We keep getting asked for a bare frame kit for 15-inch long-range quadcopters: survey people and hobby builders who fit their own motors, electronics and battery. I'd like us to sell 2,000 kits a year, landing gear included. The rating is 5 kg at take-off with 1.5 kg of that as payload, 24.5 N of thrust per motor, and landings at 3 g. It flies outdoors in damp air. At full thrust no motor should rise more than 4 mm, or the flight controller starts to hunt. Keep the kit under 520 g. The bare frame has to go into a 500 x 500 x 160 mm case, and the propeller tips need at least 25 mm between them.

It has to take what people already own. Motors come with M3 screws on circles of 16 to 30 mm or on a 19/25 mm cross, or M4 on 30 mm. Each has three 14 AWG leads with plugs 5 mm across, and we want those leads protected. Then there's a 30.5 mm M3 controller stack, a video transmitter on 20, 25.5 or 30.5 mm squares, a 22 mm wide camera with adjustable tilt, an SMA antenna socket, a receiver aerial and a 2 kg battery on a 20 mm strap. Payloads hang from two 8 mm rods, 58 mm apart, and need 65 mm of free height below. A broken arm must be changeable in the field without opening the frame, and the landing gear must come off.

Aim for 50 dollars a kit in parts and our labour. We're a small shop for routed sheet and moulded plastic. Our moulds can have two slides at most, and nobody here has time to hand-fit parts.

The designer's answer:

## What one motor does to the frame

A 15-inch propeller is 381 mm across. Motors on a 410 mm square leave 29 mm between tips and put each motor 290 mm from the centre.

- **Flight:** hover takes 5 × 9.81 / 4 = 12.3 N a motor, so 24.5 N is full thrust. At the outer arm screw, 98 mm from the centre, it gives 24.5 × 192 = 4.7 N m.
- **Landing:** 5 × 9.81 × 3 / 4 = 37 N a foot.
- **Payload:** 1.5 × 9.81 = 14.7 N on the two rods, and 44 N in a 3 g landing.
- **Leads:** a 5 mm plug must pass every screw in its way.

Nothing in the kit is driven, so the structure only has to carry these loads.

## Round fixed arms between two plates

| Choice | Alternative | Why it loses |
|---|---|---|
| Aluminium tube, 16 x 0.8 mm | Flat phenolic arm, 20 x 6 mm | At about 8 GPa it bends 18 mm; the tube bends 0.7 mm and weighs 103 g/m against 168 |
| 16 mm tube | 12 mm tube, same wall | Bends 1.7 mm and leaves 3.7 mm beside a 3 mm screw, too little for the plugs |
| Fixed arms | Folding arms | The frame is 451 mm square and fits the case; hinges add parts and play |
| Two 2 mm plates, 27 mm apart | One 4 mm plate | 85 MPa in a 24 mm ear, against a mean of 4 MPa |
| Gear under the body | A leg under each motor | Landing would put 37 × 192 = 7.1 N m into each arm, more than flight does |

The plates' middles are 29 mm apart, so 4.7 N m becomes 162 N of push and pull. The 27 mm gap leaves 5.5 mm above and below the tube, room for a flush 4 mm threaded insert.

The tube's section modulus is 138 mm³, or 101 mm³ across the outer screw's hole. There the stress is 4,700 / 101 = 47 MPa. Three times that at the hole's edge is about half of the alloy's yield of about 275 MPa; the screw's clamping comes on top. Clamping alone brings yield at about 0.35 N m, so 0.25 N m already takes 0.25 / 0.35 = 71% of it. If both peaks fall on one point, they pass yield together: where they fall must be worked out, and if they meet, the tubes need a wall of about 0.95 mm, which adds 15 g a kit.

## Where the cost aim picks the material

Carbon tubes would be about as stiff and save some 34 g a kit. The mass limit has room without that saving as long as the taller legs add no more than 16 g, so the 50 dollars decide for drawn aluminium. The plates go the same way: glass-epoxy laminate is cheaper than carbon, and the wide gap makes up for its lower stiffness. It also insulates and lets radio through. Phenolic laminate is cheaper still but has only about a third of the strength, so it serves for the lightly loaded camera plates alone.

## Gripping a thin tube without hand fitting

A moulded socket needs draft, and a drafted socket grips at one end only. Each socket therefore has four straight lands on a 16.1 mm circle: wide ones above and below, 4 mm ones at the sides. With the lands held to ±0.08 mm and the tube to h9, every arm slides in. A cross screw then draws the wide lands onto it, which also takes up the nylon's swelling.

The root block holds 52 mm of tube. Its sleeve is slit on both sides over the outer 19 mm, and the outer screw closes these jaws. Two more screws, one through each plate, stand with their tips in a 3 mm cross hole in the tube and set its length and angle. At the motor end the tube enters 25 mm, and an M3 screw that fills its holes keeps the motor level.

The leads run inside the tube, with 5.7 mm beside each through screw and 5.4 mm beside the inner standoff. They leave through a window with a rounded rim next to the motor. Bare screws would chafe them, and a chafed lead can start a fire, so the kit includes twelve braided polyester sleeves, one for each lead. At 240 mm they reach from the window past the inner standoff. Each stretches over the plug and is drawn tight on the lead before this is threaded in. A 3.5 mm lead becomes about 4.5 mm thick, so two pass on one side of a screw and one on the other.

## Landing gear that is its own spring

Two like arches stand under the bottom plate, 103 mm apart, with a track of 210 mm. Unfilled PA6 lets the legs flex and the clips open. Each arch has two hooks for the 8 mm rods, with 74 mm free below.

The skids are 8 mm tubes in clips of 7.8 and 7.9 mm. The rear arch is turned round, so each skid gets one firm and one light clip and slides by hand. On a hard floor the feet touch first, 2.3 mm below the skids; on grass the skids spread the load.

## Seats for the builder's own parts

The bottom plate has nuts for the controller stack and holes for the three transmitter squares. Two camera plates stand 22 mm apart, tabbed into both main plates. The antenna mount springs over the two rear standoffs. The battery lies on two rubber pads, with slots for its strap.

## Pieces and how they are made

| Piece | Count | Material | Process and what it asks |
|---|---|---|---|
| Top and bottom plates | 1, 1 | Glass-epoxy laminate | Routed from 2 mm sheet with carbide cutters and dust extraction; rounded inside corners |
| Camera plate | 2 | Phenolic laminate | Routed from 2 mm sheet; rounded inside corners |
| Arm tube, skid | 4, 2 | Aluminium 6061-T6 | Drawn stock, sawn, chamfered, anodised; arms cross-drilled |
| Root block | 4 | PA6-GF30 | Moulded, two slides, 1° draft, cored box |
| Motor mount | 4 | PA6-GF30 | Moulded, one slide |
| Landing arch | 2 | PA6 | Moulded, one slide; parted at mid width |
| Standoffs, 25 and 27 mm | 4, 6 | Aluminium 6061-T6 | Turned, knurled, tapped, anodised |
| Antenna mount | 1 | PETG | Printed; saves a mould with cross slides |
| Battery pad | 2 | CR rubber | Moulded, self-adhesive |

No piece is handed, so one mould serves all four corners.

**Bought:** 36 M3 button screws, four M3 x 25 cap screws with lock nuts, twelve brass inserts and eight broaching nuts. Loose in the box: twelve braided sleeves and a 2 mm key that slips at 0.25 N m.

## Assembly, and changing an arm

1. Set the inserts; press the nuts into the bottom plate.
2. Stand the root blocks on it by their pilots; screw on the standoffs.
3. Join each motor mount to its tube, push the arm in and drive its lower locating screw.
4. Screw on the arches from above; stand in the camera plates and antenna mount.
5. Fit the top plate and its short screws. Level the motor faces and tighten the four outer screws last, to 0.25 N m.
6. Add pads and skids.

To change an arm, take off the battery, unplug the motor, remove three screws and pull the arm out. The new arm's outer screw is tightened with the kit's own key, which slips at 0.25 N m. The motor's leads are threaded in only after all three screws, because a screw driven in beside them can catch a sleeve and cut the lead. The gear screws are reached through 4.5 mm holes in the top plate. Their heads do not pass these holes, so they are picked out from the side.

## Check against the brief

The softer, taller legs named under the weak spots are not in the model below yet, and they hold up its release. Nor are the stop for the root block's jaws, the braided sleeves and the key in the model.

| Target | Verdict |
|---|---|
| Under 520 g | Open: about 490 g as modelled; 2.9 m of sleeve at no more than 5 g a metre adds 14 g, which leaves 16 g for taller legs, or only 1 g if the tubes need the thicker wall, so that must be settled first. The key stays on the ground |
| Case 500 x 500 x 160 mm | Met: 451 x 451 x 137 mm, or about 147 mm high on taller legs |
| 25 mm between tips | Met: 29 mm |
| Motor rise under 4 mm | To be tested: tube 0.7 mm; about 2.4 to 2.8 mm estimated with sockets and plates |
| 24.5 N a motor | To be tested, once the tube's peak with notch and clamping is worked out: 47 MPa before either is added; about 18 MPa estimated in the plates |
| 3 g landing at 5 kg | Missed: a touchdown at 0.5 m/s already gives about 7 g. At 3 g itself about 18 MPa is estimated in the legs, to be tested |
| 1.5 kg payload, 65 mm below | Height met: 74 mm as modelled, to be checked again at full travel of the softer legs; hooks to be tested at 44 N |
| Motor patterns, stack, transmitter, SMA, aerial, strap | Met: M3 slots span circles of 15 to 30 mm and end in 4.3 mm eyes for M4; the SMA hole is 6.5 mm, the strap slots 23 mm long. M3 screws in these eyes and on the 19/25 mm cross need washers, because the cross's slots are 4.8 mm wide; the kit has none, so the builder must be asked to supply them |
| 5 mm plugs | Met: 5.4 mm at the narrowest |
| Protected leads | Met once the sleeves are among the model's parts: they run inside the arms, in braided sleeves where they pass the screws |
| Outdoors, damp air | To be tested; the tubes are anodised and the clamps take up the nylon's swelling |
| 22 mm camera, tilt | Width met; tilt is held by screw friction, range to be tested |
| Arm change, removable gear | Met |
| Two slides, no hand fitting | Met |
| 2,000 kits a year | Not shown: that is 20,000 nylon mouldings, 8,000 routed plates and 2,000 printed antenna mounts, whose machine hours are still to be worked out |
| 50 dollars | Not costed, which must be done before release; drawn tube and shared moulds serve it, but glass-epoxy plates cost more than phenolic ones, and each kit needs its key and sleeves |

Weak spots, each with its remedy or with what is still to be worked out:

- A long full-thrust run of one motor with the frame tied down by its gear loads the main plates hardest. I estimate 94 MPa there, too much for phenolic laminate. Builders will test motors this way, and a broken plate frees a running propeller: both main plates are glass-epoxy, about three times as strong but dearer and a third heavier. This run is still to be tested.
- The outer screws must stay at 0.25 N m. From about 0.35 N m the thin tube starts to yield at its hole. Field repairs are tightened by feel, where an M3 screw easily gets its usual 1 N m. A wall for that, 0.8 × √(1 / 0.35) = 1.35 mm, would add 53 g and break the mass limit, so each kit includes a key that slips at 0.25 N m. A builder's own key has no such limit and can still crush the tube. That stays open: the root block's jaws need a stop that takes the screw's pull once the tube is held, and it has yet to be designed.
- The legs are the only suspension, and they are stiff. I estimate that a touchdown at 0.5 m/s already gives about 7 g, beyond the 3 g rating, and that 1 m/s would bring the legs to about their yield. The rotors still carry the weight as the feet touch, so to stay at 3 g at 0.5 m/s the gear needs 0.5² / (3 × 9.81) = 0.0085 m of spring travel. That would leave 74 - 8.5 = 65.5 mm below, with nothing to spare: the legs must become softer and about 10 mm taller. Still to be worked out is a leg that gives 8.5 mm under 37 N, stays below its yield and adds no more than 16 g a kit; drop tests must then confirm it.

design.py (build123d, millimetres) builds the pieces and their assembly, and ends with product, the parts list, where each made piece names the folder of its shop programs. Its other words: bodies: what moves as one, the first standing still; joins: how the copies of a body hold; joints: a tree, each at 0 in the pose drawn; holds_by: the pair that keeps a setting, or hand, or load; order: each copy with the way it comes from, and how far; show: about six seconds of the product at work; comes_out: pulls right out; carries: the load of its use; yearly: how many are made in a year; spec: the ratings, loads, sizes and flows of such a product; tools: tool points with their payload; tolerances: datums, sizes and fits that matter, by piece.

FILE: design.py
"""15-inch quadcopter frame kit: two plates, four tube arms and a clip-on landing gear. The nose points to -y."""
import math

from build123d import *


# ---------------------------------------------------------------- layout
MOTOR_SQUARE = 410
MOTOR_R = MOTOR_SQUARE / math.sqrt(2)
ARM_ANGLES = (45, 135, 225, 315)
GEAR_H, PLATE_T, GAP = 104, 2, 27
Z_DECK = GEAR_H + PLATE_T
Z_AXIS = Z_DECK + GAP / 2
Z_ROOF = Z_DECK + GAP
Z_TOP = Z_ROOF + PLATE_T
INNER_R, MIDDLE_R, OUTER_R = 47.5, 59, 98  # screw stations along each arm
NOSE_POST, TAIL_POST, END_POST = (19, -89), (19, 109), (10, 127)
M3, M3_CORE, M3_CLEAR, M2_CLEAR = 3, 2.5, 3.2, 2.2
NUT_FLATS, NUT_HEX_H, NUT_H, NUT_PLAY = 5.5, 2.4, 4, 0.1  # ISO 10511 M3
INSERT_D, BLOCK_INSERT_L, GEAR_INSERT_L = 4, 4, 6  # M3 heat-set inserts lie flush, so that the plates are screwed down on brass
DRAFT = 1
LEAD_IN, EDGE_BREAK = 0.5, 0.3
OVERLAP = 1  # how far one moulded feature runs into the next

# ---------------------------------------------------------------- main plates; outlines are corners (x, y, radius)
WAIST, SHOULDER_Y, NOSE_HALF, TAIL_HALF = 48, 65, 25.5, 24.5
EAR_R, EAR_HALF, EAR_STEP_R, EAR_ROOT_HALF = 105.5, 12, 75.5, 14.5
CORNER = 1  # default inside radius of a routed opening
TAIL = [(TAIL_HALF, SHOULDER_Y, 5), (TAIL_HALF, 106, 10), (17, 134, 1), (14.5, 134, 1), (12.5, 131, 2)]
TOP_NOSE = [(10.5, -55, CORNER), (10.5, -65, CORNER), (3.5, -65, 2), (3.5, -86, 1.5), (7, -88, 2)]
PRONG_TIP = [(22.5, -95, 1.5), (NOSE_HALF, -92, 1.5), (NOSE_HALF, -SHOULDER_Y, 5)]
TOP_PRONG_BEVEL = ((-92, 1), (16, -95, 1.5))
BOTTOM_NOSE = [(10.5, -89, 1.5), (14, -95, 1.5)] + PRONG_TIP
CENTRE_WINDOW = [(0, 10, CORNER), (9.5, 18.5, 1.5), (9.5, 25.5, CORNER), (-9.5, 25.5, CORNER), (-9.5, 18.5, 1.5)]
SIDE_WINDOW = [(10, -8, 1.5), (15, -11.5, 3), (20, -8, 1.5), (20, 8, 1.5), (15, 11.5, 3), (10, 8, 1.5)]
TOP_TAIL_WINDOW = [(10, 101, 1.5), (12, 114.5, CORNER)]
BOTTOM_TAIL_WINDOW = [(10, 113, CORNER), (8, 123, 1.5)]
WING_SLOT = [(2.5, 74, CORNER), (5.5, 74, CORNER), (9, 96, 3), (14, 99.5, CORNER), (14, 104.5, CORNER), (2.5, 99, 2)]
BLADE_SLOT = [(2.5, 41.5, 1.5), (8.5, 34.5, 0.8), (5.5, 57, CORNER), (2.5, 57, CORNER)]
STRAP_SLOT = (32, 0, 3.5, 23)  # x, y, width, length; takes a 20 mm battery strap
TAIL_SLOT = (12.5, 77, 10, 26, 1.5)
LEAD_SLOT = (23.5, 0, 10, 24, 2)
CENTRE_HOLE = 15
TIE_HOLE, TIE_AT, FLANK_AT, NOSE_TIE_AT = 2.8, (43.5, 15), (66, 7.5), (15.5, -60)
STACK = 30.5  # 30.5 x 30.5 M3 flight controller stack; its screws come from below and draw the nuts down on the plate
PRESS_NUT_HOLE, PRESS_NUT_D, PRESS_NUT_H = 4.25, 5.56, 1.5  # KF2-M3 broaching nut, made for laminate
PRESS_NUT_SHANK = PRESS_NUT_HOLE + 0.1  # its serrations stand out to 4.68 and cut their way in; drawn plain
RADIO_Y, RADIO_SQUARES = 77, ((20, M2_CLEAR), (25.5, M2_CLEAR), (30.5, M3_CLEAR))  # the three standard video transmitter patterns
GEAR_SCREW_X, ARCH_Y, KEY_HOLE = 13, 51.5, 4.5

# ---------------------------------------------------------------- camera plates: (aft of the camera's pivot, above the arm axis, radius)
CHEEK_X, CAMERA_Y, PIVOT_Z = 12, -82, 1.5
TAB_L, TAB_PLAY, TAB_CORNER = 6.5, 0.2, 0.4
RELIEF_W, RELIEF_H, RELIEF_R = 1.8, 1, 0.85
TAB_SLOT_W = PLATE_T + TAB_PLAY
TAB_SLOT_RUN = TAB_L + TAB_PLAY - math.sqrt(TAB_SLOT_W ** 2 - PLATE_T ** 2)  # the slot's round ends locate the tab's corners
TOP_TABS, BOTTOM_TABS = (9.5, -4), (0.5, 19.5)
CHEEK_FRONT = [(TOP_TABS[1] - TAB_L / 2, 12.5, 1), (-13.5, 0, 7), (-5.5, -GAP / 2, 0)]
CHEEK_BACK = [(BOTTOM_TABS[1] + TAB_L / 2, -6.5, 2), (6, -1, 2.5), (16, 8.5, 2), (16, GAP / 2, 0)]
CAMERA_SLOT, CAMERA_SLOT_BEND = [(-1.5, 5.5), (-6, -0.5), (2, -4)], 2.5  # for the M2 side screws of a 22 mm mini camera

# ---------------------------------------------------------------- arm tube
TUBE_D, TUBE_WALL, BORE_BREAK = 16, 0.8, 0.2  # the bore passes three 14 AWG motor leads with their plugs
TUBE_BORE = TUBE_D - 2 * TUBE_WALL
TUBE_START, TUBE_L, END_PLAY = 53, 204, 0.1  # the screws place the tube, just short of each socket's floor
BOLT_X, BOLT_HOLE = -47.5, 3  # cross screw, from the motor axis; screws fill their holes and so clock the motor face level
# A socket is drafted between four straight lands. The tube slides in, and a cross screw draws the wide lands above and below down on it.
SADDLE_ARC, LAND_W, LAND_PLAY = 70, 4, 0.1  # the wide lands cradle the thin wall, so that the screw does not dent it
TUBE_FIT, LAND_BAND = "h9", 0.08  # precision-drawn tube and gauged lands, so that every arm slides in by hand and is still clamped
SOCKET_D, SOCKET_MOUTH, SOCKET_RAMP = TUBE_D + 0.2, TUBE_D + 1.2, 20  # at the floor, at the lead-in, and its angle

# ---------------------------------------------------------------- root block, from its inner face
ROOT_START, BOX_L, BOX_W, BOX_CORNER, ROOT_WALL = 51, 23.5, 28, 2, 1.6
ROOT_L, SLEEVE_D = 54, 19.5
COLLAR_D, COLLAR_L = 21, 4
SLIT_START, SLIT_W = 35, 1  # as wide as the thinnest blade of a mould
INSERT_BOSS_D, POST_D, POST_X = 10, 5, 37
POST_CORE_D, POST_CORE_H = 2, 3.5
GUSSET_HALF, GUSSET_FLAT, GUSSET_L, RIB_T = 13.5, 4, 11, 1.8
LUG_T, LUG_TIP, LUG_TIP_R, LUG_ROOT_HALF = 2, 4, 3, 13
EXIT_FLARE = 1  # where the motor leads leave the inner face
PILOT_D, PILOT_L, PILOT_BOSS_D = TIE_HOLE - 0.1, 1.2, 4.5  # two pilots end inside the bottom plate's flank holes

# ---------------------------------------------------------------- motor mount, from the motor axis
DISC_R, DISC_T, DISC_EDGE, NECK_X = 20.5, 6, 0.8, -32
MOUTH_X, NOSE_X, BORE_END_X = -58, -29.5, -26
WINDOW_W, WINDOW_X0, WINDOW_X1, WINDOW_CORNERS, WINDOW_FLOOR, WINDOW_BLEND = 8.5, -32, -15.5, (2.5, 4), 2.5, 0.5
SHAFT_HOLE = 8.5
SCREW_SLOT_W, SCREW_SLOT_CIRCLES = 3.3, (15, 30)  # M3 motor screws on any circle from 16 to 30
EYE_D = 4.3  # each of those slots ends in an eye for M4 motor screws on the 30 mm circle
WIDE_SLOT = [(6.5, 2.4, 1), (14.2, 2.4, 2.2)]  # M3 motor screws on the 19 and 25 mm crosses
RIM_CIRCLE, RIM_HOLE, RIM_RECESS_D, RIM_RECESS_H = 35, 2, 4, 1.5
MARK_D, MARK_DEPTH, EJECTORS, WINDOW_EJECTOR_X = 4, 0.1, ((17.5, 0), (-7.5, 15), (-7.5, -15)), -19
BOSS_D, BOSS_TOP, BOSS_TAPER, BOSS_BLEND, BOSS_ROOT = 8, 12.5, 9, 0.5, 0.8
HEAD_SEAT, HEAD_RECESS_D = 11.2, 5.9
NUT_BOSS_D, NUT_SEAT = 9.5, 9.3
NECK_RIB = ((-30, 5), (-16.5, 12))
NECK_RIB_T, NECK_RIB_H, NECK_RIB_TOE = 1.7, 8, 0.4

# ---------------------------------------------------------------- standoffs
STANDOFF_D, MOUTH_CHAMFER = 6, 0.2  # knurled all along, and drawn plain
THREAD_L, DRILL_L, DRILL_POINT = 8, 10.5, 118

# ---------------------------------------------------------------- antenna mount, from the middle between its standoffs
ANT_SLEEVE_D, ANT_H = 9.5, GAP
ANT_BORE, ANT_SLIT = STANDOFF_D - 0.05, 1  # each sleeve is slit in front and springs open on the knurl of its standoff
ANT_WALL_FRONT, ANT_WALL_BACK, ANT_COVE_Y, ANT_COVE_W, ANT_COVE_R = -3, 4, -0.5, 11, 4.5
SMA_HOLE, SMA_Z, COAX_HOLE, COAX_Z = 6.5, 18, 3, 8  # 1/4-36 SMA socket and receiver lead
SMA_SEAT_D, SMA_WALL = 9.6, 3  # a flat seat for the socket's 8 mm hexagon
PRONG_T, PRONG_X, PRONG_SPLAY = 5, 10.5, 3
PRONG = [(0, 0, 0), (32, 0, 0), (32, 5, 1.5), (30, 8.5, 1.5), (22, 10.5, 1.5), (18, 10.5, 1.5), (15, 5, 1.5), (0, 5, 0)]  # along, up, radius
PRONG_HOLES = ((21.5, 5.5, 4.5), (28, 4.5, 3))  # along, up, diameter

# ---------------------------------------------------------------- battery pad
PAD_L, PAD_W, PAD_T, PAD_CORNER, PAD_Y = 55, 20, 2, 0.5, 36.5
STUD, STUD_PITCH, STUD_H, STUD_TAPER = 1.6, 3, 0.4, 30

# ---------------------------------------------------------------- landing arch: (x, height above the floor, radius)
ARCH_W, ARCH_EDGE = 11, 0.4
SKID_X, SKID_D, SKID_BORE, SKID_L, SKID_Y = 105, 8, 5, 250, -7.5
CLIP_R, CLIP_THROAT, CLIP_LAND = 6.3, 7.5, 0.6
CLIP_RAMP, CLIP_RAMP_L = 15, 1.5  # lead-in from each face, for a tube that is pushed in endwise
# The clips are moulded under the skid's size and spring open on it. The rear arch is turned round, so each skid has one firm clip and one light one.
CLIP_GRIP, GUIDE_GRIP = 0.2, 0.1
CLIP_BAND = 0.12  # a foot's clip may come out this much smaller, never larger, so that it still grips once the nylon has swollen
HEEL_ANGLE, TOE_ANGLE, CLIP_LIPS = 14, 233, ((-5.5, 7.5), (-5.5, -5.5))
LEG_OUTER_R, LEG_INNER_R = 190, 118
CROWN_END, KNEE, HIP = (41.5, GEAR_H), (74.5, 80, 3), (38, 84.5, 4)
ANKLE, INSTEP, UPPER_JAW = (102.5, 24, 10), (103.5, 19.5, 3), (100, 13.5)
HOOK_X, HOOK_Z, HOOK_R, HOOK_TILT = 29, 80.5, 6.5, 20  # clips for 8 mm payload rails
HOOK_ANGLES, HOOK_ROOT_X, HOOK_LIPS = (135, 270, -30), 23, ((-6, 4.5), (-6, -4.5))
CROWN_UNDER, CROWN_FLANGE, CROWN_BAY_HALF, BAY_CORNER = 88, 3, 27.5, 0.5
BAY_ROOF, BAY_FLOOR = GEAR_H - CROWN_FLANGE, CROWN_UNDER + CROWN_FLANGE
THIGH_WINDOW = [(30.5, BAY_ROOF, 1), (30.5, 90, 1), (54, 80.5, 100), (73, 67, 3), (77.5, 72, 3), (73, 78, 6), (41, BAY_ROOF, 3)]
SHIN_WINDOW = [(75, 64.5, 2.5), (84.5, 55.5, 60), (92.5, 44.5, 1), (94.5, 46, 1), (79.5, 69, 2.5)]
WEB_END, WEB_BLEND = 48, 4  # the web in each thigh window runs out into both chords with a radius
THIGH_WEB = [(29, 102, 0), (29, 89, 0), (WEB_END, 80.5, 0), (WEB_END, 97.5, 0), (41.5, 102, 0)]
WEB_T, GEAR_BOSS_D = 2, 8
GEAR_SEAT_L, GEAR_CORE_D, GEAR_CORE_L = GEAR_INSERT_L + 1, 3.4, 12  # the insert's seat, and the core under it
FOOT_POCKET = [(102.5, 12.5, 0.8), (108, 12.5, 0.8), (105.5, 20, 0.7)]  # cores out the lump over each clip
HIP_POCKET = [(27.5, 88.5, 0.5), (33, 85.5, 3), (35, 82.5, 0.6), (37.5, 85.5, 0.6), (30.5, 88.5, 2)]  # cores out the root of each rail hook


# ---------------------------------------------------------------- sketch helpers
STANDING, HANGING = (Align.CENTER, Align.CENTER, Align.MIN), (Align.CENTER, Align.CENTER, Align.MAX)


def outline(corners):
    """A face through corners (x, y, radius), each rounded by its radius."""
    points = [Vector(x, y) for x, y, _ in corners]
    if sum(a.cross(b).Z for a, b in zip(points, points[1:] + points[:1])) < 0:
        return outline(corners[::-1])
    edges, ends = [], []
    for k, (_, _, radius) in enumerate(corners):
        here = points[k]
        back, on = (points[k - 1] - here).normalized(), (points[(k + 1) % len(points)] - here).normalized()
        half = math.radians(back.get_angle(on)) / 2
        run = radius / math.tan(half)
        ends.append((here + back * run, here + on * run))
        if radius:
            crest = here + (back + on).normalized() * (radius / math.sin(half) - radius)
            edges.append(Edge.make_three_point_arc(ends[k][0], crest, ends[k][1]))
    edges += [Edge.make_line(a[1], b[0]) for a, b in zip(ends, ends[1:] + ends[:1])]
    return Face(Wire(edges))


def flipped(corners, sx=-1, sy=1):
    return [(sx * x, sy * y, r) for x, y, r in corners]


def symmetric(half):
    return half + flipped(half)[::-1]


def about_x(half):
    return half + flipped(half, 1, -1)[::-1]


def slot(x, y, width, length, radius=CORNER):
    return [(x + a * width / 2, y + b * length / 2, radius) for a, b in ((-1, -1), (1, -1), (1, 1), (-1, 1))]


def pair(x, y):
    return [(-x, y), (x, y)]


def square(x, y, centre=0):
    return pair(x, centre - y) + pair(x, centre + y)


def on_arm(along, across=0, angle=45):
    a = math.radians(angle)
    return along * math.cos(a) - across * math.sin(a), along * math.sin(a) + across * math.cos(a)


def stations(*radii):
    return [on_arm(r, 0, a) for r in radii for a in ARM_ANGLES]


def drafted(face, height, base=0):
    """A moulded wall: widest at the parting (z = base), drawn in toward its top."""
    return Pos(Z=base) * Solid.extrude_taper(face, (0, 0, height), DRAFT)


def core(face, top, depth):
    """What a mould's core leaves: widest at z = top, drawn in toward its floor."""
    return Solid.extrude_taper(face, (0, 0, depth), DRAFT).mirror(Plane.XY.offset(top / 2))


POSTS = pair(*NOSE_POST) + pair(*TAIL_POST) + pair(*END_POST)
PLATE_SCREWS = stations(INNER_R, MIDDLE_R) + POSTS
EAR_SCREWS = stations(OUTER_R)
GEAR_SCREWS = square(GEAR_SCREW_X, ARCH_Y)
STACK_NUTS = square(STACK / 2, STACK / 2)
TIE_HOLES = square(*TIE_AT) + [on_arm(FLANK_AT[0], s * FLANK_AT[1], a) for a in ARM_ANGLES for s in (-1, 1)]
TOP_HOLES = {M3_CLEAR: PLATE_SCREWS + EAR_SCREWS, TIE_HOLE: TIE_HOLES + pair(*NOSE_TIE_AT), KEY_HOLE: GEAR_SCREWS}
BOTTOM_HOLES = {M3_CLEAR: PLATE_SCREWS + GEAR_SCREWS, TIE_HOLE: TIE_HOLES, PRESS_NUT_HOLE: STACK_NUTS + EAR_SCREWS}
for _side, _d in RADIO_SQUARES:
    BOTTOM_HOLES[_d] = BOTTOM_HOLES.get(_d, []) + square(_side / 2, _side / 2, RADIO_Y)


def plate_outline(nose):
    """Both main plates share the waist, the four ears and the tail."""
    diagonal = math.sqrt(2)
    ear = [(WAIST, WAIST - EAR_ROOT_HALF * diagonal, 4), (*on_arm(EAR_STEP_R, -EAR_ROOT_HALF), 2), (*on_arm(EAR_STEP_R + 2.5, -EAR_HALF), 2),
           (*on_arm(EAR_R, -EAR_HALF), 2), (*on_arm(EAR_R, EAR_HALF), 2), (SHOULDER_Y - EAR_HALF * diagonal, SHOULDER_Y, 6)]
    return outline(symmetric(nose + flipped(ear, 1, -1)[::-1] + ear + TAIL))


def tab_slots(centres):
    return [place for c in centres for place in pair(CHEEK_X, CAMERA_Y + c)]


# ---------------------------------------------------------------- pieces
def make_top_plate():
    inner, outer = CHEEK_X - TAB_SLOT_W / 2, CHEEK_X + TAB_SLOT_W / 2
    end = CAMERA_Y + TOP_TABS[1] + (TAB_SLOT_RUN + TAB_SLOT_W) / 2
    open_slot = [(inner, TOP_NOSE[-1][1], LEAD_IN), (inner, end, CORNER), (outer, end, CORNER), (outer, *TOP_PRONG_BEVEL[0]), TOP_PRONG_BEVEL[1]]
    with BuildPart() as plate:
        with BuildSketch():
            add(plate_outline(TOP_NOSE + open_slot + PRONG_TIP))
            for corners in (SIDE_WINDOW, slot(*STRAP_SLOT), slot(*TAIL_SLOT)):
                add([outline(corners), outline(flipped(corners))], mode=Mode.SUBTRACT)
            add([outline(CENTRE_WINDOW), outline(flipped(CENTRE_WINDOW, 1, -1)), outline(symmetric(TOP_TAIL_WINDOW))], mode=Mode.SUBTRACT)
            with Locations(tab_slots(TOP_TABS[:1])):
                SlotCenterToCenter(TAB_SLOT_RUN, TAB_SLOT_W, rotation=90, mode=Mode.SUBTRACT)
            for d, places in TOP_HOLES.items():
                with Locations(places):
                    Circle(d / 2, mode=Mode.SUBTRACT)
        extrude(amount=PLATE_T)
    return plate.part


def make_bottom_plate():
    with BuildPart() as plate:
        with BuildSketch():
            add(plate_outline(BOTTOM_NOSE))
            for corners in (WING_SLOT, BLADE_SLOT, slot(*LEAD_SLOT)):
                add([outline(corners), outline(flipped(corners))], mode=Mode.SUBTRACT)
            add(outline(symmetric(BOTTOM_TAIL_WINDOW)), mode=Mode.SUBTRACT)
            Circle(CENTRE_HOLE / 2, mode=Mode.SUBTRACT)
            with Locations(tab_slots(BOTTOM_TABS)):
                SlotCenterToCenter(TAB_SLOT_RUN, TAB_SLOT_W, rotation=90, mode=Mode.SUBTRACT)
            for d, places in BOTTOM_HOLES.items():
                with Locations(places):
                    Circle(d / 2, mode=Mode.SUBTRACT)
        extrude(amount=PLATE_T)
    return plate.part


def make_camera_plate():
    """Lies flat: x runs along the frame's y, y upward."""
    def tab(centre, up, way):
        """A tab with a cutter relief at each root, so that the shoulders seat."""
        shoulder, tip, floor = up * GAP / 2, up * (GAP / 2 + PLATE_T), up * (GAP / 2 - RELIEF_H)
        before = [(-TAB_L / 2 - RELIEF_W, shoulder, 0), (-TAB_L / 2 - RELIEF_W, floor, RELIEF_R), (-TAB_L / 2, floor, RELIEF_R), (-TAB_L / 2, tip, TAB_CORNER)]
        return [(centre + way * x, y, r) for x, y, r in symmetric(before)]

    under = tab(BOTTOM_TABS[0], -1, 1) + tab(BOTTOM_TABS[1], -1, 1)[:5]
    over = tab(TOP_TABS[0], 1, -1) + tab(TOP_TABS[1], 1, -1)[:5]
    with BuildPart() as plate:
        with BuildSketch():
            add(outline(CHEEK_FRONT + under + CHEEK_BACK + over))
            with Locations((0, PIVOT_Z)):
                Circle(M2_CLEAR / 2, mode=Mode.SUBTRACT)
            with BuildLine() as path:
                FilletPolyline(*CAMERA_SLOT, radius=CAMERA_SLOT_BEND)
            SlotArc(path.wire(), M2_CLEAR, mode=Mode.SUBTRACT)
        extrude(amount=PLATE_T)
    return plate.part


def tube(d, bore, length):
    with BuildPart() as piece:
        with BuildSketch(Plane.YZ):
            Circle(d / 2)
            Circle(bore / 2, mode=Mode.SUBTRACT)
        extrude(amount=length)
        chamfer(piece.edges().filter_by(GeomType.CIRCLE).group_by(SortBy.RADIUS)[-1], EDGE_BREAK)
    return piece.part


# The holes near the ends place the tube and the motor mount; the ear screw passes clear through the third.
TUBE_HOLES = {MIDDLE_R - TUBE_START: BOLT_HOLE, OUTER_R - TUBE_START: M3_CLEAR, MOTOR_R + BOLT_X - TUBE_START: BOLT_HOLE}


def make_arm_tube():
    with BuildPart() as piece:
        add(tube(TUBE_D, TUBE_BORE, TUBE_L))
        chamfer(piece.edges().filter_by(GeomType.CIRCLE).group_by(SortBy.RADIUS)[0], BORE_BREAK)
        for x, d in TUBE_HOLES.items():
            with Locations((x, 0)):
                Cylinder(d / 2, 2 * TUBE_D, mode=Mode.SUBTRACT)
    return piece.part


def socket(mouth, floor, way_end):
    """The room for a tube's end along x: lead-in, seat, shoulder and the way on for the motor leads."""
    rim, way, depth = SOCKET_MOUTH / 2, TUBE_BORE / 2, mouth - floor
    ramp = math.copysign((rim - way) / math.tan(math.radians(SOCKET_RAMP)), depth)
    with BuildPart() as room:
        with BuildSketch():
            Polygon((mouth, 0), (mouth, SOCKET_D / 2 + abs(depth) * math.tan(math.radians(DRAFT / 2))), (floor, SOCKET_D / 2), (floor, 0), align=None)
        revolve(axis=Axis.X)
        with BuildSketch(Plane.YZ.offset(floor)):
            with PolarLocations(0, 2):
                Polygon((0, 0), *pair(SLEEVE_D * math.tan(math.radians(SADDLE_ARC / 2)), SLEEVE_D)[::-1], align=None)
            Rectangle(SLEEVE_D, LAND_W)
            Circle((TUBE_D + LAND_PLAY) / 2, mode=Mode.SUBTRACT)
        extrude(amount=depth, mode=Mode.SUBTRACT)
        with BuildSketch():
            Polygon((mouth, 0), (mouth, rim), (mouth - ramp, way), (floor, way),
                    (way_end, way - abs(way_end - floor) * math.tan(math.radians(DRAFT))), (way_end, 0), align=None)
        revolve(axis=Axis.X)
    return room.part


def root_socket():
    """The wide lands take the arm's bending, and the ear screw draws the slit jaws shut on the tube."""
    return socket(ROOT_L, TUBE_START - ROOT_START - END_PLAY, EXIT_FLARE)


def root_slit(width):
    with BuildPart() as slit:
        with BuildSketch(Plane.XZ):
            flare = (ROOT_L - SLIT_START) * math.tan(math.radians(DRAFT / 2))
            Polygon((SLIT_START, -SLIT_W / 2), (ROOT_L, -SLIT_W / 2 - flare), (ROOT_L, SLIT_W / 2 + flare), (SLIT_START, SLIT_W / 2), align=None)
        extrude(amount=width / 2, both=True)
    return slit.part


def make_root_block():
    """x runs outward along the tube from the inner face."""
    half, middle_x, outer_x = GAP / 2, MIDDLE_R - ROOT_START, OUTER_R - ROOT_START
    lean = half * math.tan(math.radians(DRAFT))
    with BuildPart() as block:
        add(drafted(outline(slot(BOX_L / 2, 0, BOX_L, BOX_W, BOX_CORNER)), half))
        # cored from above and below, each side of the spine
        pocket_w = BOX_W / 2 - ROOT_WALL - lean - RIB_T / 2
        for side in (-1, 1):
            pocket = slot(BOX_L / 2, side * (RIB_T + pocket_w) / 2, BOX_L - 2 * (ROOT_WALL + lean), pocket_w)
            add(core(outline(pocket), half, half - RIB_T / 2), mode=Mode.SUBTRACT)
        # spine, post and the bosses of the screws
        spine = outer_x - BOX_L + OVERLAP
        add(drafted(outline(slot(outer_x - spine / 2, 0, spine, RIB_T + lean, 0)), half))
        for x, d in ((middle_x, INSERT_BOSS_D), (POST_X, POST_D), (outer_x, INSERT_BOSS_D)):
            with Locations((x, 0)):
                Cone(d / 2 + lean / 2, d / 2 - lean / 2, half, align=STANDING)
        with Locations((POST_X, 0, half)):
            Hole(POST_CORE_D / 2, POST_CORE_H)
        mirror(about=Plane.XY)
        # sleeve with its collar, and the side gussets
        top, wall_x = SLEEVE_D / 2, BOX_L - OVERLAP
        with BuildSketch():
            Polygon((OVERLAP, 0), (OVERLAP, top), (wall_x, top), (wall_x, COLLAR_D / 2), (BOX_L + COLLAR_L, top),
                    (ROOT_L - EDGE_BREAK, top), (ROOT_L, top - EDGE_BREAK), (ROOT_L, 0), align=None)
        revolve(axis=Axis.X)
        with BuildSketch():
            add(outline(about_x([(wall_x, GUSSET_HALF, 0), (BOX_L + GUSSET_FLAT, GUSSET_HALF, BOX_CORNER), (BOX_L + GUSSET_L, top - OVERLAP, 0)])))
        extrude(amount=RIB_T / 2, both=True)
        # lug under the inner standoff
        with BuildSketch(Plane.XY.offset(-half)):
            lug_x = INNER_R - ROOT_START
            add(outline(about_x([(OVERLAP, LUG_ROOT_HALF, 0), (lug_x - LUG_TIP, LUG_TIP_R, LUG_TIP_R)])))
            with Locations((lug_x, 0)):
                Circle(M3_CLEAR / 2, mode=Mode.SUBTRACT)
        extrude(amount=LUG_T)
        # pilots, each on a boss
        with Locations([(FLANK_AT[0] - ROOT_START, side * FLANK_AT[1]) for side in (-1, 1)]):
            Cone(PILOT_BOSS_D / 2 - lean, PILOT_BOSS_D / 2, half, align=HANGING)
            Cylinder(PILOT_D / 2, half + PILOT_L, align=HANGING)
        chamfer(block.edges().group_by(Axis.Z)[0], EDGE_BREAK)
        # the tube's socket, its slits and the flared exit of the leads
        room = root_socket()
        add([room, root_slit(BOX_W)], mode=Mode.SUBTRACT)
        throat = room.faces().sort_by(Axis.X)[0].edge().radius
        with Locations(Plane.YZ):
            Cone(throat + EXIT_FLARE, throat, EXIT_FLARE, align=STANDING, mode=Mode.SUBTRACT)
        # seats of the two inserts, and the ear screw's way through both jaws
        for x, d in ((middle_x, INSERT_D), (outer_x, M3_CLEAR)):
            with Locations((x, 0)):
                Cylinder(d / 2, GAP, mode=Mode.SUBTRACT)
            rims = block.edges(Select.LAST).filter_by(GeomType.CIRCLE).filter_by(lambda e: math.isclose(e.radius, d / 2)).group_by(Axis.Z)
            chamfer(rims[0] + rims[-1], EDGE_BREAK)
    return block.part


def mount_socket():
    """The cross screw draws the sleeve down on the tube from above and below."""
    return socket(MOUTH_X, TUBE_START + TUBE_L - MOTOR_R + END_PLAY, BORE_END_X)


def make_motor_mount():
    """The motor axis is z; the tube comes from -x."""
    half, top = DISC_T / 2, SLEEVE_D / 2
    neck = Vector(NECK_X, top - EDGE_BREAK)
    touch = Vector(DISC_R, 0).rotate(Axis.Z, math.degrees(math.atan2(neck.Y, neck.X) - math.acos(DISC_R / neck.length)))
    with BuildPart() as mount:
        with BuildSketch() as teardrop:
            with BuildLine():
                ThreePointArc((touch.X, -touch.Y), (DISC_R, 0), touch)
                Polyline(touch, neck, (neck.X, -neck.Y), (touch.X, -touch.Y))
            make_face()
        extrude(amount=half, taper=DRAFT)
        fillet(mount.edges().group_by(Axis.Z)[-1].sort_by(Axis.X)[1:], DISC_EDGE)
        mirror(about=Plane.XY)
        with BuildSketch():
            with BuildLine():
                Polyline((NOSE_X + top, 0), (MOUTH_X, 0), (MOUTH_X, top - EDGE_BREAK), (MOUTH_X + EDGE_BREAK, top), (NOSE_X, top))
                RadiusArc((NOSE_X, top), (NOSE_X + top, 0), top)
            make_face()
        revolve(axis=Axis.X)
        # bosses of the cross screw
        nut_end = NUT_SEAT + NUT_HEX_H
        with Locations((BOLT_X, 0)):
            Cone(BOSS_D / 2 + BOSS_TOP * math.tan(math.radians(BOSS_TAPER)), BOSS_D / 2, BOSS_TOP, align=STANDING)
            Cone(NUT_BOSS_D / 2, NUT_BOSS_D / 2 + nut_end * math.tan(math.radians(2 * DRAFT)), nut_end, align=HANGING)
        roots = mount.edges().filter_by(GeomType.BSPLINE).filter_by(lambda e: abs(e.center().X - BOLT_X) < NUT_BOSS_D)
        fillet(roots, BOSS_ROOT)
        ends = mount.faces().filter_by(Plane.XY).sort_by(Axis.Z)
        fillet(ends[0].edges() + ends[-1].edges(), BOSS_BLEND)
        # ribs under the neck
        for side in (-1, 1):
            start, end = (Vector(x, side * y) for x, y in NECK_RIB)
            length, heading = (end - start).length, math.degrees(math.atan2((end - start).Y, (end - start).X))
            place = Pos(start) * Rot(Z=heading)
            blade = drafted(outline(slot(length / 2, 0, length, NECK_RIB_T, 0)), NECK_RIB_H)
            slope = Plane((length, 0, half + NECK_RIB_TOE), z_dir=(NECK_RIB_H - half, 0, length))
            add(place * blade.split(slope, Keep.BOTTOM).mirror(Plane.XY))
        # motor face
        with BuildSketch(mode=Mode.PRIVATE) as openings:
            Circle(SHAFT_HOLE / 2)
            with PolarLocations(sum(SCREW_SLOT_CIRCLES) / 4, 4, 45):
                SlotCenterToCenter((SCREW_SLOT_CIRCLES[1] - SCREW_SLOT_CIRCLES[0]) / 2, SCREW_SLOT_W)
            with PolarLocations(SCREW_SLOT_CIRCLES[1] / 2, 4, 45):
                Circle(EYE_D / 2)
            with PolarLocations(0, 4):
                add(outline(about_x(WIDE_SLOT)))
        # window for the motor leads, with a floor between disc and bore
        window = outline(about_x([(x, WINDOW_W / 2, r) for x, r in zip((WINDOW_X0, WINDOW_X1), WINDOW_CORNERS)]))
        cores = [core(face, half, half) for face in openings.faces()] + [core(window, top + OVERLAP, top + OVERLAP - WINDOW_FLOOR / 2)]
        add(cores + [c.mirror(Plane.XY) for c in cores], mode=Mode.SUBTRACT)
        # the window's upper rim is rounded where the leads turn over it
        rim = mount.edges().filter_by(lambda e: WINDOW_X0 - OVERLAP < e.center().X < NOSE_X + top and abs(e.center().Y) <= WINDOW_W / 2
                                      and min(e.position_at(0).Z, e.position_at(1).Z) > half - WINDOW_BLEND and e.geom_type != GeomType.LINE)
        fillet(rim, WINDOW_BLEND)
        add(mount_socket(), mode=Mode.SUBTRACT)
        with Locations(Plane.XY.offset(-half).rotated((180, 0, 0))), PolarLocations(RIM_CIRCLE / 2, 6, 30):
            CounterBoreHole(RIM_HOLE / 2, RIM_RECESS_D / 2, RIM_RECESS_H, DISC_T)
        # marks of the ejectors, and of the sleeves round the rim's core pins
        with Locations([(x, y, -half) for x, y in EJECTORS] + [(WINDOW_EJECTOR_X, 0, -WINDOW_FLOOR / 2)]):
            Cylinder(MARK_D / 2, 2 * MARK_DEPTH, mode=Mode.SUBTRACT)
        with Locations((0, 0, half)), PolarLocations(RIM_CIRCLE / 2, 6, 30):
            Cylinder(MARK_D / 2, 2 * MARK_DEPTH, mode=Mode.SUBTRACT)
        with Locations((BOLT_X, 0, BOSS_TOP)):
            CounterBoreHole(BOLT_HOLE / 2, HEAD_RECESS_D / 2, BOSS_TOP - HEAD_SEAT, 2 * BOSS_TOP)
        with BuildSketch(Plane.XY.offset(-NUT_SEAT)), Locations((BOLT_X, 0)):
            RegularPolygon(NUT_FLATS / 2 + NUT_PLAY, 6, major_radius=False)
        extrude(amount=-NUT_H, mode=Mode.SUBTRACT)
        chamfer(mount.faces().sort_by(Axis.Z)[0].inner_wires()[0].edges(), EDGE_BREAK)
    return mount.part


def tapped_spacer(d, length):
    """A round spacer, tapped M3 at each end."""
    point = M3_CORE / 2 / math.tan(math.radians(DRILL_POINT / 2))
    end = [(0, DRILL_L + point), (M3_CORE / 2, DRILL_L), (M3_CORE / 2, THREAD_L), (M3 / 2, THREAD_L), (M3 / 2, MOUTH_CHAMFER),
           (M3 / 2 + MOUTH_CHAMFER, 0), (d / 2 - EDGE_BREAK, 0), (d / 2, EDGE_BREAK)]
    with BuildPart() as spacer:
        with BuildSketch(Plane.XZ):
            Polygon(*end, *[(r, length - z) for r, z in end[::-1]], align=None)
        revolve(axis=Axis.Z)
    return spacer.part


def make_standoff():
    return tapped_spacer(STANDOFF_D, GAP)


def make_inner_standoff():
    return tapped_spacer(STANDOFF_D, GAP - LUG_T)


def make_antenna_mount():
    x = END_POST[0]
    with BuildPart() as mount:
        with BuildSketch():
            with Locations(pair(x, 0)):
                Circle(ANT_SLEEVE_D / 2)
            add(outline(symmetric([(x, ANT_WALL_FRONT, 0), (x, ANT_WALL_BACK, 0)])))
            add(outline(symmetric([(ANT_COVE_W / 2, -ANT_SLEEVE_D, 0), (ANT_COVE_W / 2, ANT_COVE_Y, ANT_COVE_R)])), mode=Mode.SUBTRACT)
        extrude(amount=ANT_H)
        splay = math.radians(PRONG_SPLAY)
        with BuildSketch(Plane((PRONG_X, 0, 0), x_dir=(math.sin(splay), math.cos(splay), 0), z_dir=(math.cos(splay), -math.sin(splay), 0))):
            add(outline(PRONG))
            for along, up, d in PRONG_HOLES:
                with Locations((along, up)):
                    Circle(d / 2, mode=Mode.SUBTRACT)
        extrude(amount=PRONG_T / 2, both=True)
        mirror(about=Plane.YZ)
        with Locations(pair(x, 0)):
            Hole(ANT_BORE / 2)
            Cone(ANT_BORE / 2 + LEAD_IN, ANT_BORE / 2, LEAD_IN, align=STANDING, mode=Mode.SUBTRACT)
            Box(ANT_SLIT, ANT_SLEEVE_D, ANT_H, align=(Align.CENTER, Align.MAX, Align.MIN), mode=Mode.SUBTRACT)
        with BuildSketch(Plane.XZ):
            for d, z in ((SMA_HOLE, SMA_Z), (COAX_HOLE, COAX_Z)):
                with Locations((0, z)):
                    Circle(d / 2)
        extrude(amount=ANT_SLEEVE_D, both=True, mode=Mode.SUBTRACT)
        with BuildSketch(Plane.XZ.offset(SMA_WALL - ANT_WALL_BACK)), Locations((0, SMA_Z)):
            Circle(SMA_SEAT_D / 2)
        extrude(amount=ANT_SLEEVE_D, mode=Mode.SUBTRACT)
    return mount.part


def make_battery_pad():
    step = STUD_PITCH / 2
    across, along = (int((size / 2 - STUD / math.sqrt(2)) / step) for size in (PAD_W, PAD_L))
    studs = [(i * step, j * step, PAD_T - STUD_H) for i in range(-along, along + 1) for j in range(-across, across + 1) if (i + j) % 2 == 0]
    stud = Rot(Z=45) * Solid.extrude_taper(outline(slot(0, 0, STUD, STUD, 0)), (0, 0, STUD_H), STUD_TAPER)
    with BuildPart() as pad:
        with BuildSketch():
            RectangleRounded(PAD_L, PAD_W, PAD_CORNER)
        extrude(amount=PAD_T - STUD_H)
        with Locations(studs):
            add(stud)
    return pad.part


def arch_outline():
    """Crown, legs, feet and rail hooks, before the clips are opened. The thighs run on past the crown's seat."""
    heel, toe = (Vector(SKID_X, CLIP_R) + Vector(CLIP_R, 0).rotate(Axis.Z, a) for a in (HEEL_ANGLE, TOE_ANGLE))
    hook = [Vector(HOOK_X, HOOK_Z) + Vector(HOOK_R, 0).rotate(Axis.Z, a) for a in HOOK_ANGLES]
    bends = (HIP, ANKLE, INSTEP, KNEE)
    hip, ankle, instep, knee = (bend[:2] for bend in bends)
    crest = Vector(CROWN_END) + (Vector(CROWN_END) - Vector(knee)).normalized() * 2 * OVERLAP
    with BuildLine() as side:
        Polyline((0, CROWN_UNDER), (HOOK_ROOT_X, CROWN_UNDER), hook[0])
        ThreePointArc(*hook)
        Line(hook[2], hip)
        RadiusArc(hip, ankle, LEG_INNER_R)
        Polyline(ankle, instep, UPPER_JAW, toe)
        ThreePointArc(toe, (SKID_X, 0), heel)
        RadiusArc(heel, knee, -LEG_OUTER_R)
        Polyline(knee, crest, (0, crest.Y))
        mirror(about=Plane.YZ)
    with BuildSketch() as profile:
        make_face(side.edges())
        for x, y, radius in bends:
            fillet([profile.vertices().sort_by_distance(p)[0] for p in pair(x, y)], radius)
    return profile.face()


def clip_opening(lips, grip=CLIP_GRIP):
    """Seat of an 8 mm tube with its throat toward -x; lips: where the two lead-ins run to."""
    throat = -math.sqrt((SKID_D - grip) ** 2 - CLIP_THROAT ** 2) / 2 - CLIP_LAND
    (ux, uy), (lx, ly) = lips
    with BuildSketch() as opening:
        Circle((SKID_D - grip) / 2)
        Polygon((0, CLIP_THROAT / 2), (throat, CLIP_THROAT / 2), (ux, uy), (-SKID_D, uy), (-SKID_D, ly), (lx, ly),
                (throat, -CLIP_THROAT / 2), (0, -CLIP_THROAT / 2), align=None)
    return opening.face()


def make_landing_arch():
    """Lies flat: x across the frame, y upward from the floor, parted at z = 0."""
    half, bay_h = ARCH_W / 2, BAY_ROOF - BAY_FLOOR
    bay = slot(0, BAY_FLOOR + bay_h / 2, 2 * CROWN_BAY_HALF, bay_h, BAY_CORNER)
    clips = [(SKID_X, CLIP_R, GUIDE_GRIP), (-SKID_X, CLIP_R, CLIP_GRIP), *[(x, y, CLIP_GRIP) for x, y in pair(HOOK_X, HOOK_Z)]]
    with BuildPart() as arch:
        extrude(arch_outline(), half, dir=(0, 0, 1), taper=DRAFT)
        fillet(arch.faces().sort_by(Axis.Z)[-1].edges(), ARCH_EDGE)
        # the seat on the bottom plate is flat across the whole width, with no draft
        split(bisect_by=Plane.ZX.offset(GEAR_H), keep=Keep.BOTTOM)
        # the crown is an I-beam; the legs have two windows each
        webbed = [bay] + [c for p in (HIP_POCKET, FOOT_POCKET) for c in (p, flipped(p))]
        add([core(outline(c), half, half - WEB_T / 2) for c in webbed], mode=Mode.SUBTRACT)
        add([core(outline(c), half, half) for w in (THIGH_WINDOW, SHIN_WINDOW) for c in (w, flipped(w))], mode=Mode.SUBTRACT)
        with BuildSketch():
            add([outline(THIGH_WEB), outline(flipped(THIGH_WEB))])
        extrude(amount=WEB_T / 2)
        fillet(arch.edges().filter_by(lambda e: math.isclose(abs(e.center().X), WEB_END) and 0 < e.center().Z < WEB_T / 3), WEB_BLEND)
        # the clips run straight through
        with BuildSketch():
            light, firm = (Pos(SKID_X, CLIP_R) * clip_opening(CLIP_LIPS, grip) for grip in (GUIDE_GRIP, CLIP_GRIP))
            hook = Pos(HOOK_X, HOOK_Z) * Rot(Z=-HOOK_TILT) * clip_opening(HOOK_LIPS)
            add([light, hook, firm.mirror(Plane.YZ), hook.mirror(Plane.YZ)])
        extrude(amount=ARCH_W, both=True, mode=Mode.SUBTRACT)
        flare = CLIP_RAMP_L * math.tan(math.radians(CLIP_RAMP))
        for x, y, grip in clips:
            seat = (SKID_D - grip) / 2
            with Locations((x, y, half)):
                Cone(seat - flare, seat + flare, 2 * CLIP_RAMP_L, align=HANGING, mode=Mode.SUBTRACT)
        mirror(about=Plane.XY)
        # bosses of the two inserts
        with BuildSketch(Plane.ZX.offset(BAY_FLOOR - OVERLAP)), Locations((0, -GEAR_SCREW_X), (0, GEAR_SCREW_X)):
            Circle(GEAR_BOSS_D / 2)
        extrude(amount=bay_h + 2 * OVERLAP)
        add(arch_core_pins(), mode=Mode.SUBTRACT)
    return arch.part


def arch_core_pins():
    """The rooms for the two inserts, down from the crown's seat."""
    seat, tip = INSERT_D / 2, GEAR_CORE_D / 2
    with BuildPart() as pin:
        with BuildSketch():
            Polygon((0, 0), (0, -GEAR_CORE_L), (tip - GEAR_CORE_L * math.tan(math.radians(DRAFT)), -GEAR_CORE_L), (tip, -GEAR_SEAT_L), (seat, -GEAR_SEAT_L),
                    (seat, -EDGE_BREAK), (seat + EDGE_BREAK, 0), align=None)
        revolve(axis=Axis.Y)
    return [Pos(x, y) * pin.part for x, y in pair(GEAR_SCREW_X, GEAR_H)]


def make_skid():
    return tube(SKID_D, SKID_BORE, SKID_L)


# ---------------------------------------------------------------- bought parts
def screw(head, length, key, key_depth):
    """head: its outline (radius, height) from the bearing face up."""
    with BuildPart() as piece:
        with BuildSketch(Plane.XZ):
            Polygon((0, -length), (1.15, -length), (M3 / 2, 0.35 - length), (M3 / 2, 0), *head, (0, head[-1][1]), align=None)
        revolve(axis=Axis.Z)
        with BuildSketch(Plane.XY.offset(head[-1][1])):
            RegularPolygon(key / 2, 6, major_radius=False)
        extrude(amount=-key_depth, mode=Mode.SUBTRACT)
    return piece.part


def make_button_screw(length):
    return screw([(2.85, 0), (2.85, 0.25), (2.55, 0.7), (2, 1.25), (1.3, 1.65)], length, 2, 1.1)


def make_cap_screw(length):
    return screw([(2.75, 0), (2.75, 2.7), (2.5, 3)], length, 2.5, 1.6)


def make_lock_nut():
    with BuildPart() as nut:
        with BuildSketch():
            RegularPolygon(NUT_FLATS / 2, 6, major_radius=False)
        extrude(amount=NUT_HEX_H)
        with Locations((0, 0, NUT_HEX_H)):
            Cone(2.6, 2.2, NUT_H - NUT_HEX_H, align=STANDING)
        Hole(M3 / 2)
    return nut.part


def make_press_nut():
    with BuildPart() as nut:
        Cylinder(PRESS_NUT_D / 2, PRESS_NUT_H, align=STANDING)
        Cylinder(PRESS_NUT_SHANK / 2, PRESS_NUT_H, align=HANGING)
        Hole(M3 / 2)
    return nut.part


def make_insert(length):
    with BuildPart() as insert:
        Cylinder(INSERT_D / 2, length, align=HANGING)
        Hole(M3 / 2)
    return insert.part


def arm(angle, along, z=0):
    return Rot(Z=angle) * Pos(along, 0, Z_AXIS + z)

DOWN = Rot(X=180)

if __name__ == "__main__":
    arm_tube, root_block, motor_mount = make_arm_tube(), make_root_block(), make_motor_mount()
    standoff, inner_standoff, camera_plate, pad = make_standoff(), make_inner_standoff(), make_camera_plate(), make_battery_pad()
    arch, skid = make_landing_arch(), make_skid()
    ear_screw, short_screw, long_screw, cross_screw = make_button_screw(35), make_button_screw(8), make_button_screw(10), make_cap_screw(25)
    lock_nut, press_nut, block_insert, gear_insert = make_lock_nut(), make_press_nut(), make_insert(BLOCK_INSERT_L), make_insert(GEAR_INSERT_L)
    outer_faces, inner_faces = (Pos(Z=GEAR_H) * DOWN, Pos(Z=Z_TOP)), (Pos(Z=Z_DECK) * DOWN, Pos(Z=Z_ROOF))
    assembly = Compound(children=[
        Pos(Z=GEAR_H) * make_bottom_plate(),  # Bottom plate-1
        Pos(Z=Z_ROOF) * make_top_plate(),  # Top plate-1
        *[Pos(x - PLATE_T / 2, CAMERA_Y, Z_AXIS) * Plane.YZ.location * camera_plate for x in (-CHEEK_X, CHEEK_X)],  # Camera plate
        *[arm(a, ROOT_START) * root_block for a in ARM_ANGLES],  # Root block
        *[arm(a, TUBE_START) * arm_tube for a in ARM_ANGLES],  # Arm tube
        *[arm(a, MOTOR_R) * motor_mount for a in ARM_ANGLES],  # Motor mount
        *[arm(a, INNER_R, LUG_T - GAP / 2) * inner_standoff for a in ARM_ANGLES],  # Inner standoff
        *[Pos(x, y, Z_DECK) * standoff for x, y in POSTS],  # Standoff
        Pos(0, END_POST[1], Z_DECK) * make_antenna_mount(),  # Antenna mount-1
        *[Pos(0, y, Z_TOP) * pad for y in (-PAD_Y, PAD_Y)],  # Battery pad
        *[Rot(Z=a) * Pos(Y=-ARCH_Y) * Rot(X=90) * arch for a in (0, 180)],  # Landing arch
        *[Pos(x, SKID_Y - SKID_L / 2, CLIP_R) * Rot(Z=90) * skid for x in (-SKID_X, SKID_X)],  # Skid
        *[Pos(x, y, Z_TOP) * short_screw for x, y in stations(INNER_R) + POSTS],  # Top screw
        *[Pos(x, y, GEAR_H) * DOWN * short_screw for x, y in POSTS],  # Bottom screw
        *[Pos(x, y, GEAR_H) * DOWN * long_screw for x, y in stations(INNER_R)],  # Lug screw
        *[Pos(x, y) * face * long_screw for face in outer_faces for x, y in stations(MIDDLE_R)],  # Tube screw
        *[Pos(x, y, Z_TOP) * ear_screw for x, y in EAR_SCREWS],  # Ear screw
        *[Pos(x, y, GEAR_H) * DOWN * press_nut for x, y in EAR_SCREWS],  # Ear nut
        *[Pos(x, y) * face * block_insert for face in inner_faces for x, y in stations(MIDDLE_R)],  # Block insert
        *[Pos(x, y, Z_DECK) * short_screw for x, y in GEAR_SCREWS],  # Gear screw
        *[Pos(x, y, GEAR_H) * gear_insert for x, y in GEAR_SCREWS],  # Gear insert
        *[arm(a, MOTOR_R + BOLT_X, HEAD_SEAT) * cross_screw for a in ARM_ANGLES],  # Mount screw
        *[arm(a, MOTOR_R + BOLT_X, -NUT_SEAT) * DOWN * lock_nut for a in ARM_ANGLES],  # Mount nut
        *[Pos(x, y, Z_DECK) * press_nut for x, y in STACK_NUTS],  # Stack nut
    ])


def copies(name, first, last=None):
    return [f"{name}-{k}" for k in (range(first, last + 1) if last else range(1, first + 1))]


def spacer_threads(length):
    return [{"male": False, "d": M3, "pitch": 0.5, "from": [0, 0, a], "to": [0, 0, b]} for a, b in ((0, THREAD_L), (length, length - THREAD_L))]


def block_inserts(k):
    """The lower one, then the upper one."""
    return [f"Block insert-{n}" for n in (k, k + 4)]


def arm_joins(k):
    # The ear screw clamps the block's slit jaws on the tube. The tips of the two tube screws stand in its inner cross hole.
    return [[insert, f"Root block-{k}", "press"] for insert in block_inserts(k)]


def root_steps(k):
    """The block stands on its pilots, and is screwed down by its lug before the next block comes."""
    return [
        {"group": f"root {k}", "steps": [
            {"put": [f"Root block-{k}"]},
            {"put": block_inserts(k)[:1], "from": UNDER, "travel": 10},
            {"put": block_inserts(k)[1:], "from": UP, "travel": 10}]},
        {"put": [f"@root {k}"], "from": UP, "travel": 40},
        *standoff_steps(f"Inner standoff-{k}", f"Lug screw-{k}")]


def standoff_steps(standoff_copy, screw_copy):
    """One gripper holds the standoff by its knurl while its screw goes in."""
    return [{"put": [standoff_copy], "from": UP, "travel": 40}, {"put": [screw_copy], "from": UNDER, "travel": 15}]


def arm_steps(k, angle):
    """An arm goes in, and comes out for repair, from outside."""
    out = [*on_arm(1, 0, angle), 0]
    return [
        {"group": f"arm {k}", "steps": [
            {"put": [f"Arm tube-{k}"]},
            {"put": [f"Motor mount-{k}"], "from": out, "travel": 35},
            {"put": [f"Mount nut-{k}"], "from": UNDER, "travel": 10},
            {"put": [f"Mount screw-{k}"], "from": UP, "travel": 30}]},
        {"put": [f"@arm {k}"], "from": out, "travel": 60},
        {"put": [f"Tube screw-{k}"], "from": UNDER, "travel": 15}]


def arch_steps(k):
    return [
        {"group": f"arch {k}", "steps": [{"put": [f"Landing arch-{k}"]}, {"put": copies("Gear insert", 2 * k - 1, 2 * k), "from": UP, "travel": 10}]},
        {"put": [f"@arch {k}"], "from": UNDER, "travel": 20},
        {"put": copies("Gear screw", 2 * k - 1, 2 * k), "from": UP, "travel": 15}]


UP, UNDER = [0, 0, 1], [0, 0, -1]
LAMINATE, NYLON, ALLOY, RUBBER = "phenolic laminate", "PA6-GF30", "aluminium 6061-T6", "rubber CR"
GEAR_NYLON = "PA6"
FILAMENT = "PETG"
GLASS_EPOXY = "FR4 glass-epoxy laminate"  # the main plates must also hold a motor that is tested with the frame tied down
MOTOR_THRUST, TAKE_OFF_KG, BATTERY_KG, PAYLOAD_KG, LANDING_G = 24.5, 5, 2, 1.5, 3
GRAVITY = 9.81
SKID_REACH = SKID_L / 2 - ARCH_Y - ARCH_W / 2  # as far as a skid slides with both clips on it
SKID_TRAVEL = [-SKID_REACH - SKID_Y, SKID_REACH - SKID_Y]
BLACK_ANODISED = "#202124 anodised"
PRESS_NUT = {"bought": "broaching nut KF2-M3, serrated shank, for laminate", "finish": "blackened steel", "material": "steel", "grams": 0.3,
             "threads": [{"male": False, "d": M3, "pitch": 0.5, "from": [0, 0, PRESS_NUT_H], "to": [0, 0, -PRESS_NUT_H]}]}

# The kit is sold bare. Motors, boards, leads and battery are the builder's, so it has no drives, supply or cables.
product = {
    "name": "15-inch quadcopter frame kit",
    "yearly": 2000,
    "pieces": {
        "Bottom plate": {"folder": "bottom_plate", "material": GLASS_EPOXY, "finish": "#45474c plastic"},
        "Top plate": {"folder": "top_plate", "material": GLASS_EPOXY, "finish": "#45474c plastic"},
        "Camera plate": {"folder": "camera_plate", "material": LAMINATE, "finish": "#45474c plastic"},
        "Arm tube": {"folder": "arm_tube", "material": ALLOY, "finish": "#2c2d30 anodised"},
        "Root block": {"folder": "root_block", "material": NYLON, "finish": "#222326 plastic"},
        "Motor mount": {"folder": "motor_mount", "material": NYLON, "finish": "#222326 plastic"},
        "Inner standoff": {"folder": "inner_standoff", "material": ALLOY, "finish": "#5a5c60 anodised", "threads": spacer_threads(GAP - LUG_T)},
        "Standoff": {"folder": "standoff", "material": ALLOY, "finish": BLACK_ANODISED, "threads": spacer_threads(GAP)},
        "Antenna mount": {"folder": "antenna_mount", "material": FILAMENT, "finish": "#222326 plastic"},
        "Battery pad": {"folder": "battery_pad", "material": RUBBER, "finish": "#333437 rubber"},
        "Landing arch": {"folder": "landing_arch", "material": GEAR_NYLON, "finish": "#1b1c1e plastic"},
        "Skid": {"folder": "skid", "material": ALLOY, "finish": BLACK_ANODISED},
        # Screws into aluminium and brass go in with medium thread locker, at 0.4 N m; the lock nuts on nylon take 0.2 N m over their own drag.
        "Top screw": {"bought": "ISO7380 M3x8", "finish": "blackened steel"},
        "Bottom screw": {"bought": "ISO7380 M3x8", "finish": "blackened steel"},
        "Lug screw": {"bought": "ISO7380 M3x10", "finish": "blackened steel"},
        "Tube screw": {"bought": "ISO7380 M3x10", "finish": "blackened steel"},
        # The ear screws clamp the tubes: they are tightened last, to 0.25 N m, with medium thread locker.
        "Ear screw": {"bought": "ISO7380 M3x35", "finish": "blackened steel"},
        "Ear nut": {**PRESS_NUT, "finish": "zinc steel"},
        "Block insert": {"bought": f"INSERT M3x{BLOCK_INSERT_L}", "finish": "brass"},
        "Gear screw": {"bought": "ISO7380 M3x8", "finish": "blackened steel"},
        "Gear insert": {"bought": f"INSERT M3x{GEAR_INSERT_L}", "finish": "brass"},
        "Mount screw": {"bought": "ISO4762 M3x25", "finish": "blackened steel"},
        "Mount nut": {"bought": "ISO10511 M3", "finish": "zinc steel"},
        "Stack nut": PRESS_NUT,
    },
    "bodies": {"frame": ["Bottom plate-1"], "right skid": ["Skid-1"], "left skid": ["Skid-2"]},
    "joins": [
        *[[nut, "Bottom plate-1", "press"] for nut in copies("Stack nut", 4) + copies("Ear nut", 4)],
        *[[pad, "Top plate-1", "glue"] for pad in copies("Battery pad", 2)],  # by their self-adhesive backs
        *[join for k in range(1, 5) for join in arm_joins(k)],
        *[[insert, f"Landing arch-{k}", "press"] for k in (1, 2) for insert in copies("Gear insert", 2 * k - 1, 2 * k)],
        *[["Antenna mount-1", post, "press"] for post in copies("Standoff", 5, 6)],
    ],
    # Each skid is set fore and aft by hand, with about 25 N, and stays by the grip of its clips. It has no stop and pulls out at either end
    "joints": [{"name": name, "type": "slide", "on": "frame", "moves": name, "at": [x, 0, CLIP_R], "axis": [0, 1, 0], "range": SKID_TRAVEL,
                "comes_out": True, "holds_by": [f"Landing arch-{k}", f"Skid-{k}"]} for k, name, x in ((1, "right skid", -SKID_X), (2, "left skid", SKID_X))],
    "tolerances": {
        "Landing arch": {"features": [{"at": [x, CLIP_R, 0], "d": SKID_D - grip, "size": [-CLIP_BAND, 0]} for x, grip in ((-SKID_X, CLIP_GRIP), (SKID_X, GUIDE_GRIP))]},
        "Arm tube": {"features": [{"at": [TUBE_L / 2, 0, TUBE_D / 2], "size": TUBE_FIT}]},
        **{name: {"features": [{"at": [x, 0, 0], "d": TUBE_D + LAND_PLAY, "size": [-LAND_BAND, LAND_BAND]}]} for name, x in (("Root block", BOX_L), ("Motor mount", BOLT_X))},
    },
    "tools": [{"on": "Landing arch-1", "at": [0, 0, HOOK_Z], "payload_kg": PAYLOAD_KG}],
    "carries": [{"on": copies("Battery pad", 2), "newtons": round(GRAVITY * BATTERY_KG)}, {"on": copies("Landing arch", 2), "newtons": round(GRAVITY * PAYLOAD_KG)}],
    "order": [
        {"put": ["Bottom plate-1"]},
        {"put": copies("Stack nut", 4), "from": UP, "travel": 10},
        {"put": copies("Ear nut", 4), "from": UNDER, "travel": 10},
        *[step for k in range(1, 5) for step in root_steps(k)],
        *[step for k in range(1, 7) for step in standoff_steps(f"Standoff-{k}", f"Bottom screw-{k}")],
        *[step for k, a in enumerate(ARM_ANGLES, 1) for step in arm_steps(k, a)],
        *[step for k in (1, 2) for step in arch_steps(k)],
        {"put": copies("Camera plate", 2) + ["Antenna mount-1"], "from": UP, "travel": 35},
        {"put": ["Top plate-1"], "from": UP, "travel": 15},
        {"put": copies("Top screw", 10) + copies("Tube screw", 5, 8), "from": UP, "travel": 15},
        {"put": copies("Ear screw", 4), "from": UP, "travel": 40},
        {"put": copies("Battery pad", 2), "from": UP, "travel": 10},
        {"put": copies("Skid", 2), "from": [0, -1, 0], "travel": 190},
    ],
    "show": [{"move": {"right skid": 65, "left skid": 65}, "seconds": 1.5}, {"move": {"right skid": -50, "left skid": -50}, "seconds": 3},
             {"move": {"right skid": 0, "left skid": 0}, "seconds": 1.5}],
    "spec": {
        "size": [MOTOR_SQUARE + 2 * DISC_R, MOTOR_SQUARE + 2 * DISC_R, None],
        "grams": 490,
        "mates": [["Bottom plate-1", f"holes {side}"] for side, _ in RADIO_SQUARES],
        "loads": [
            *[{"on": f"Motor mount-{k + 1}", "newtons": MOTOR_THRUST, "way": UP, "at": [*on_arm(MOTOR_R, 0, a), Z_AXIS]} for k, a in enumerate(ARM_ANGLES)],
            *[{"on": f"Landing arch-{k}", "newtons": round(GRAVITY * TAKE_OFF_KG * LANDING_G / 4), "way": UP, "at": [SKID_X, y, 2 * CLIP_R]} for k, y in ((1, -ARCH_Y), (2, ARCH_Y))],
        ],
    },
}
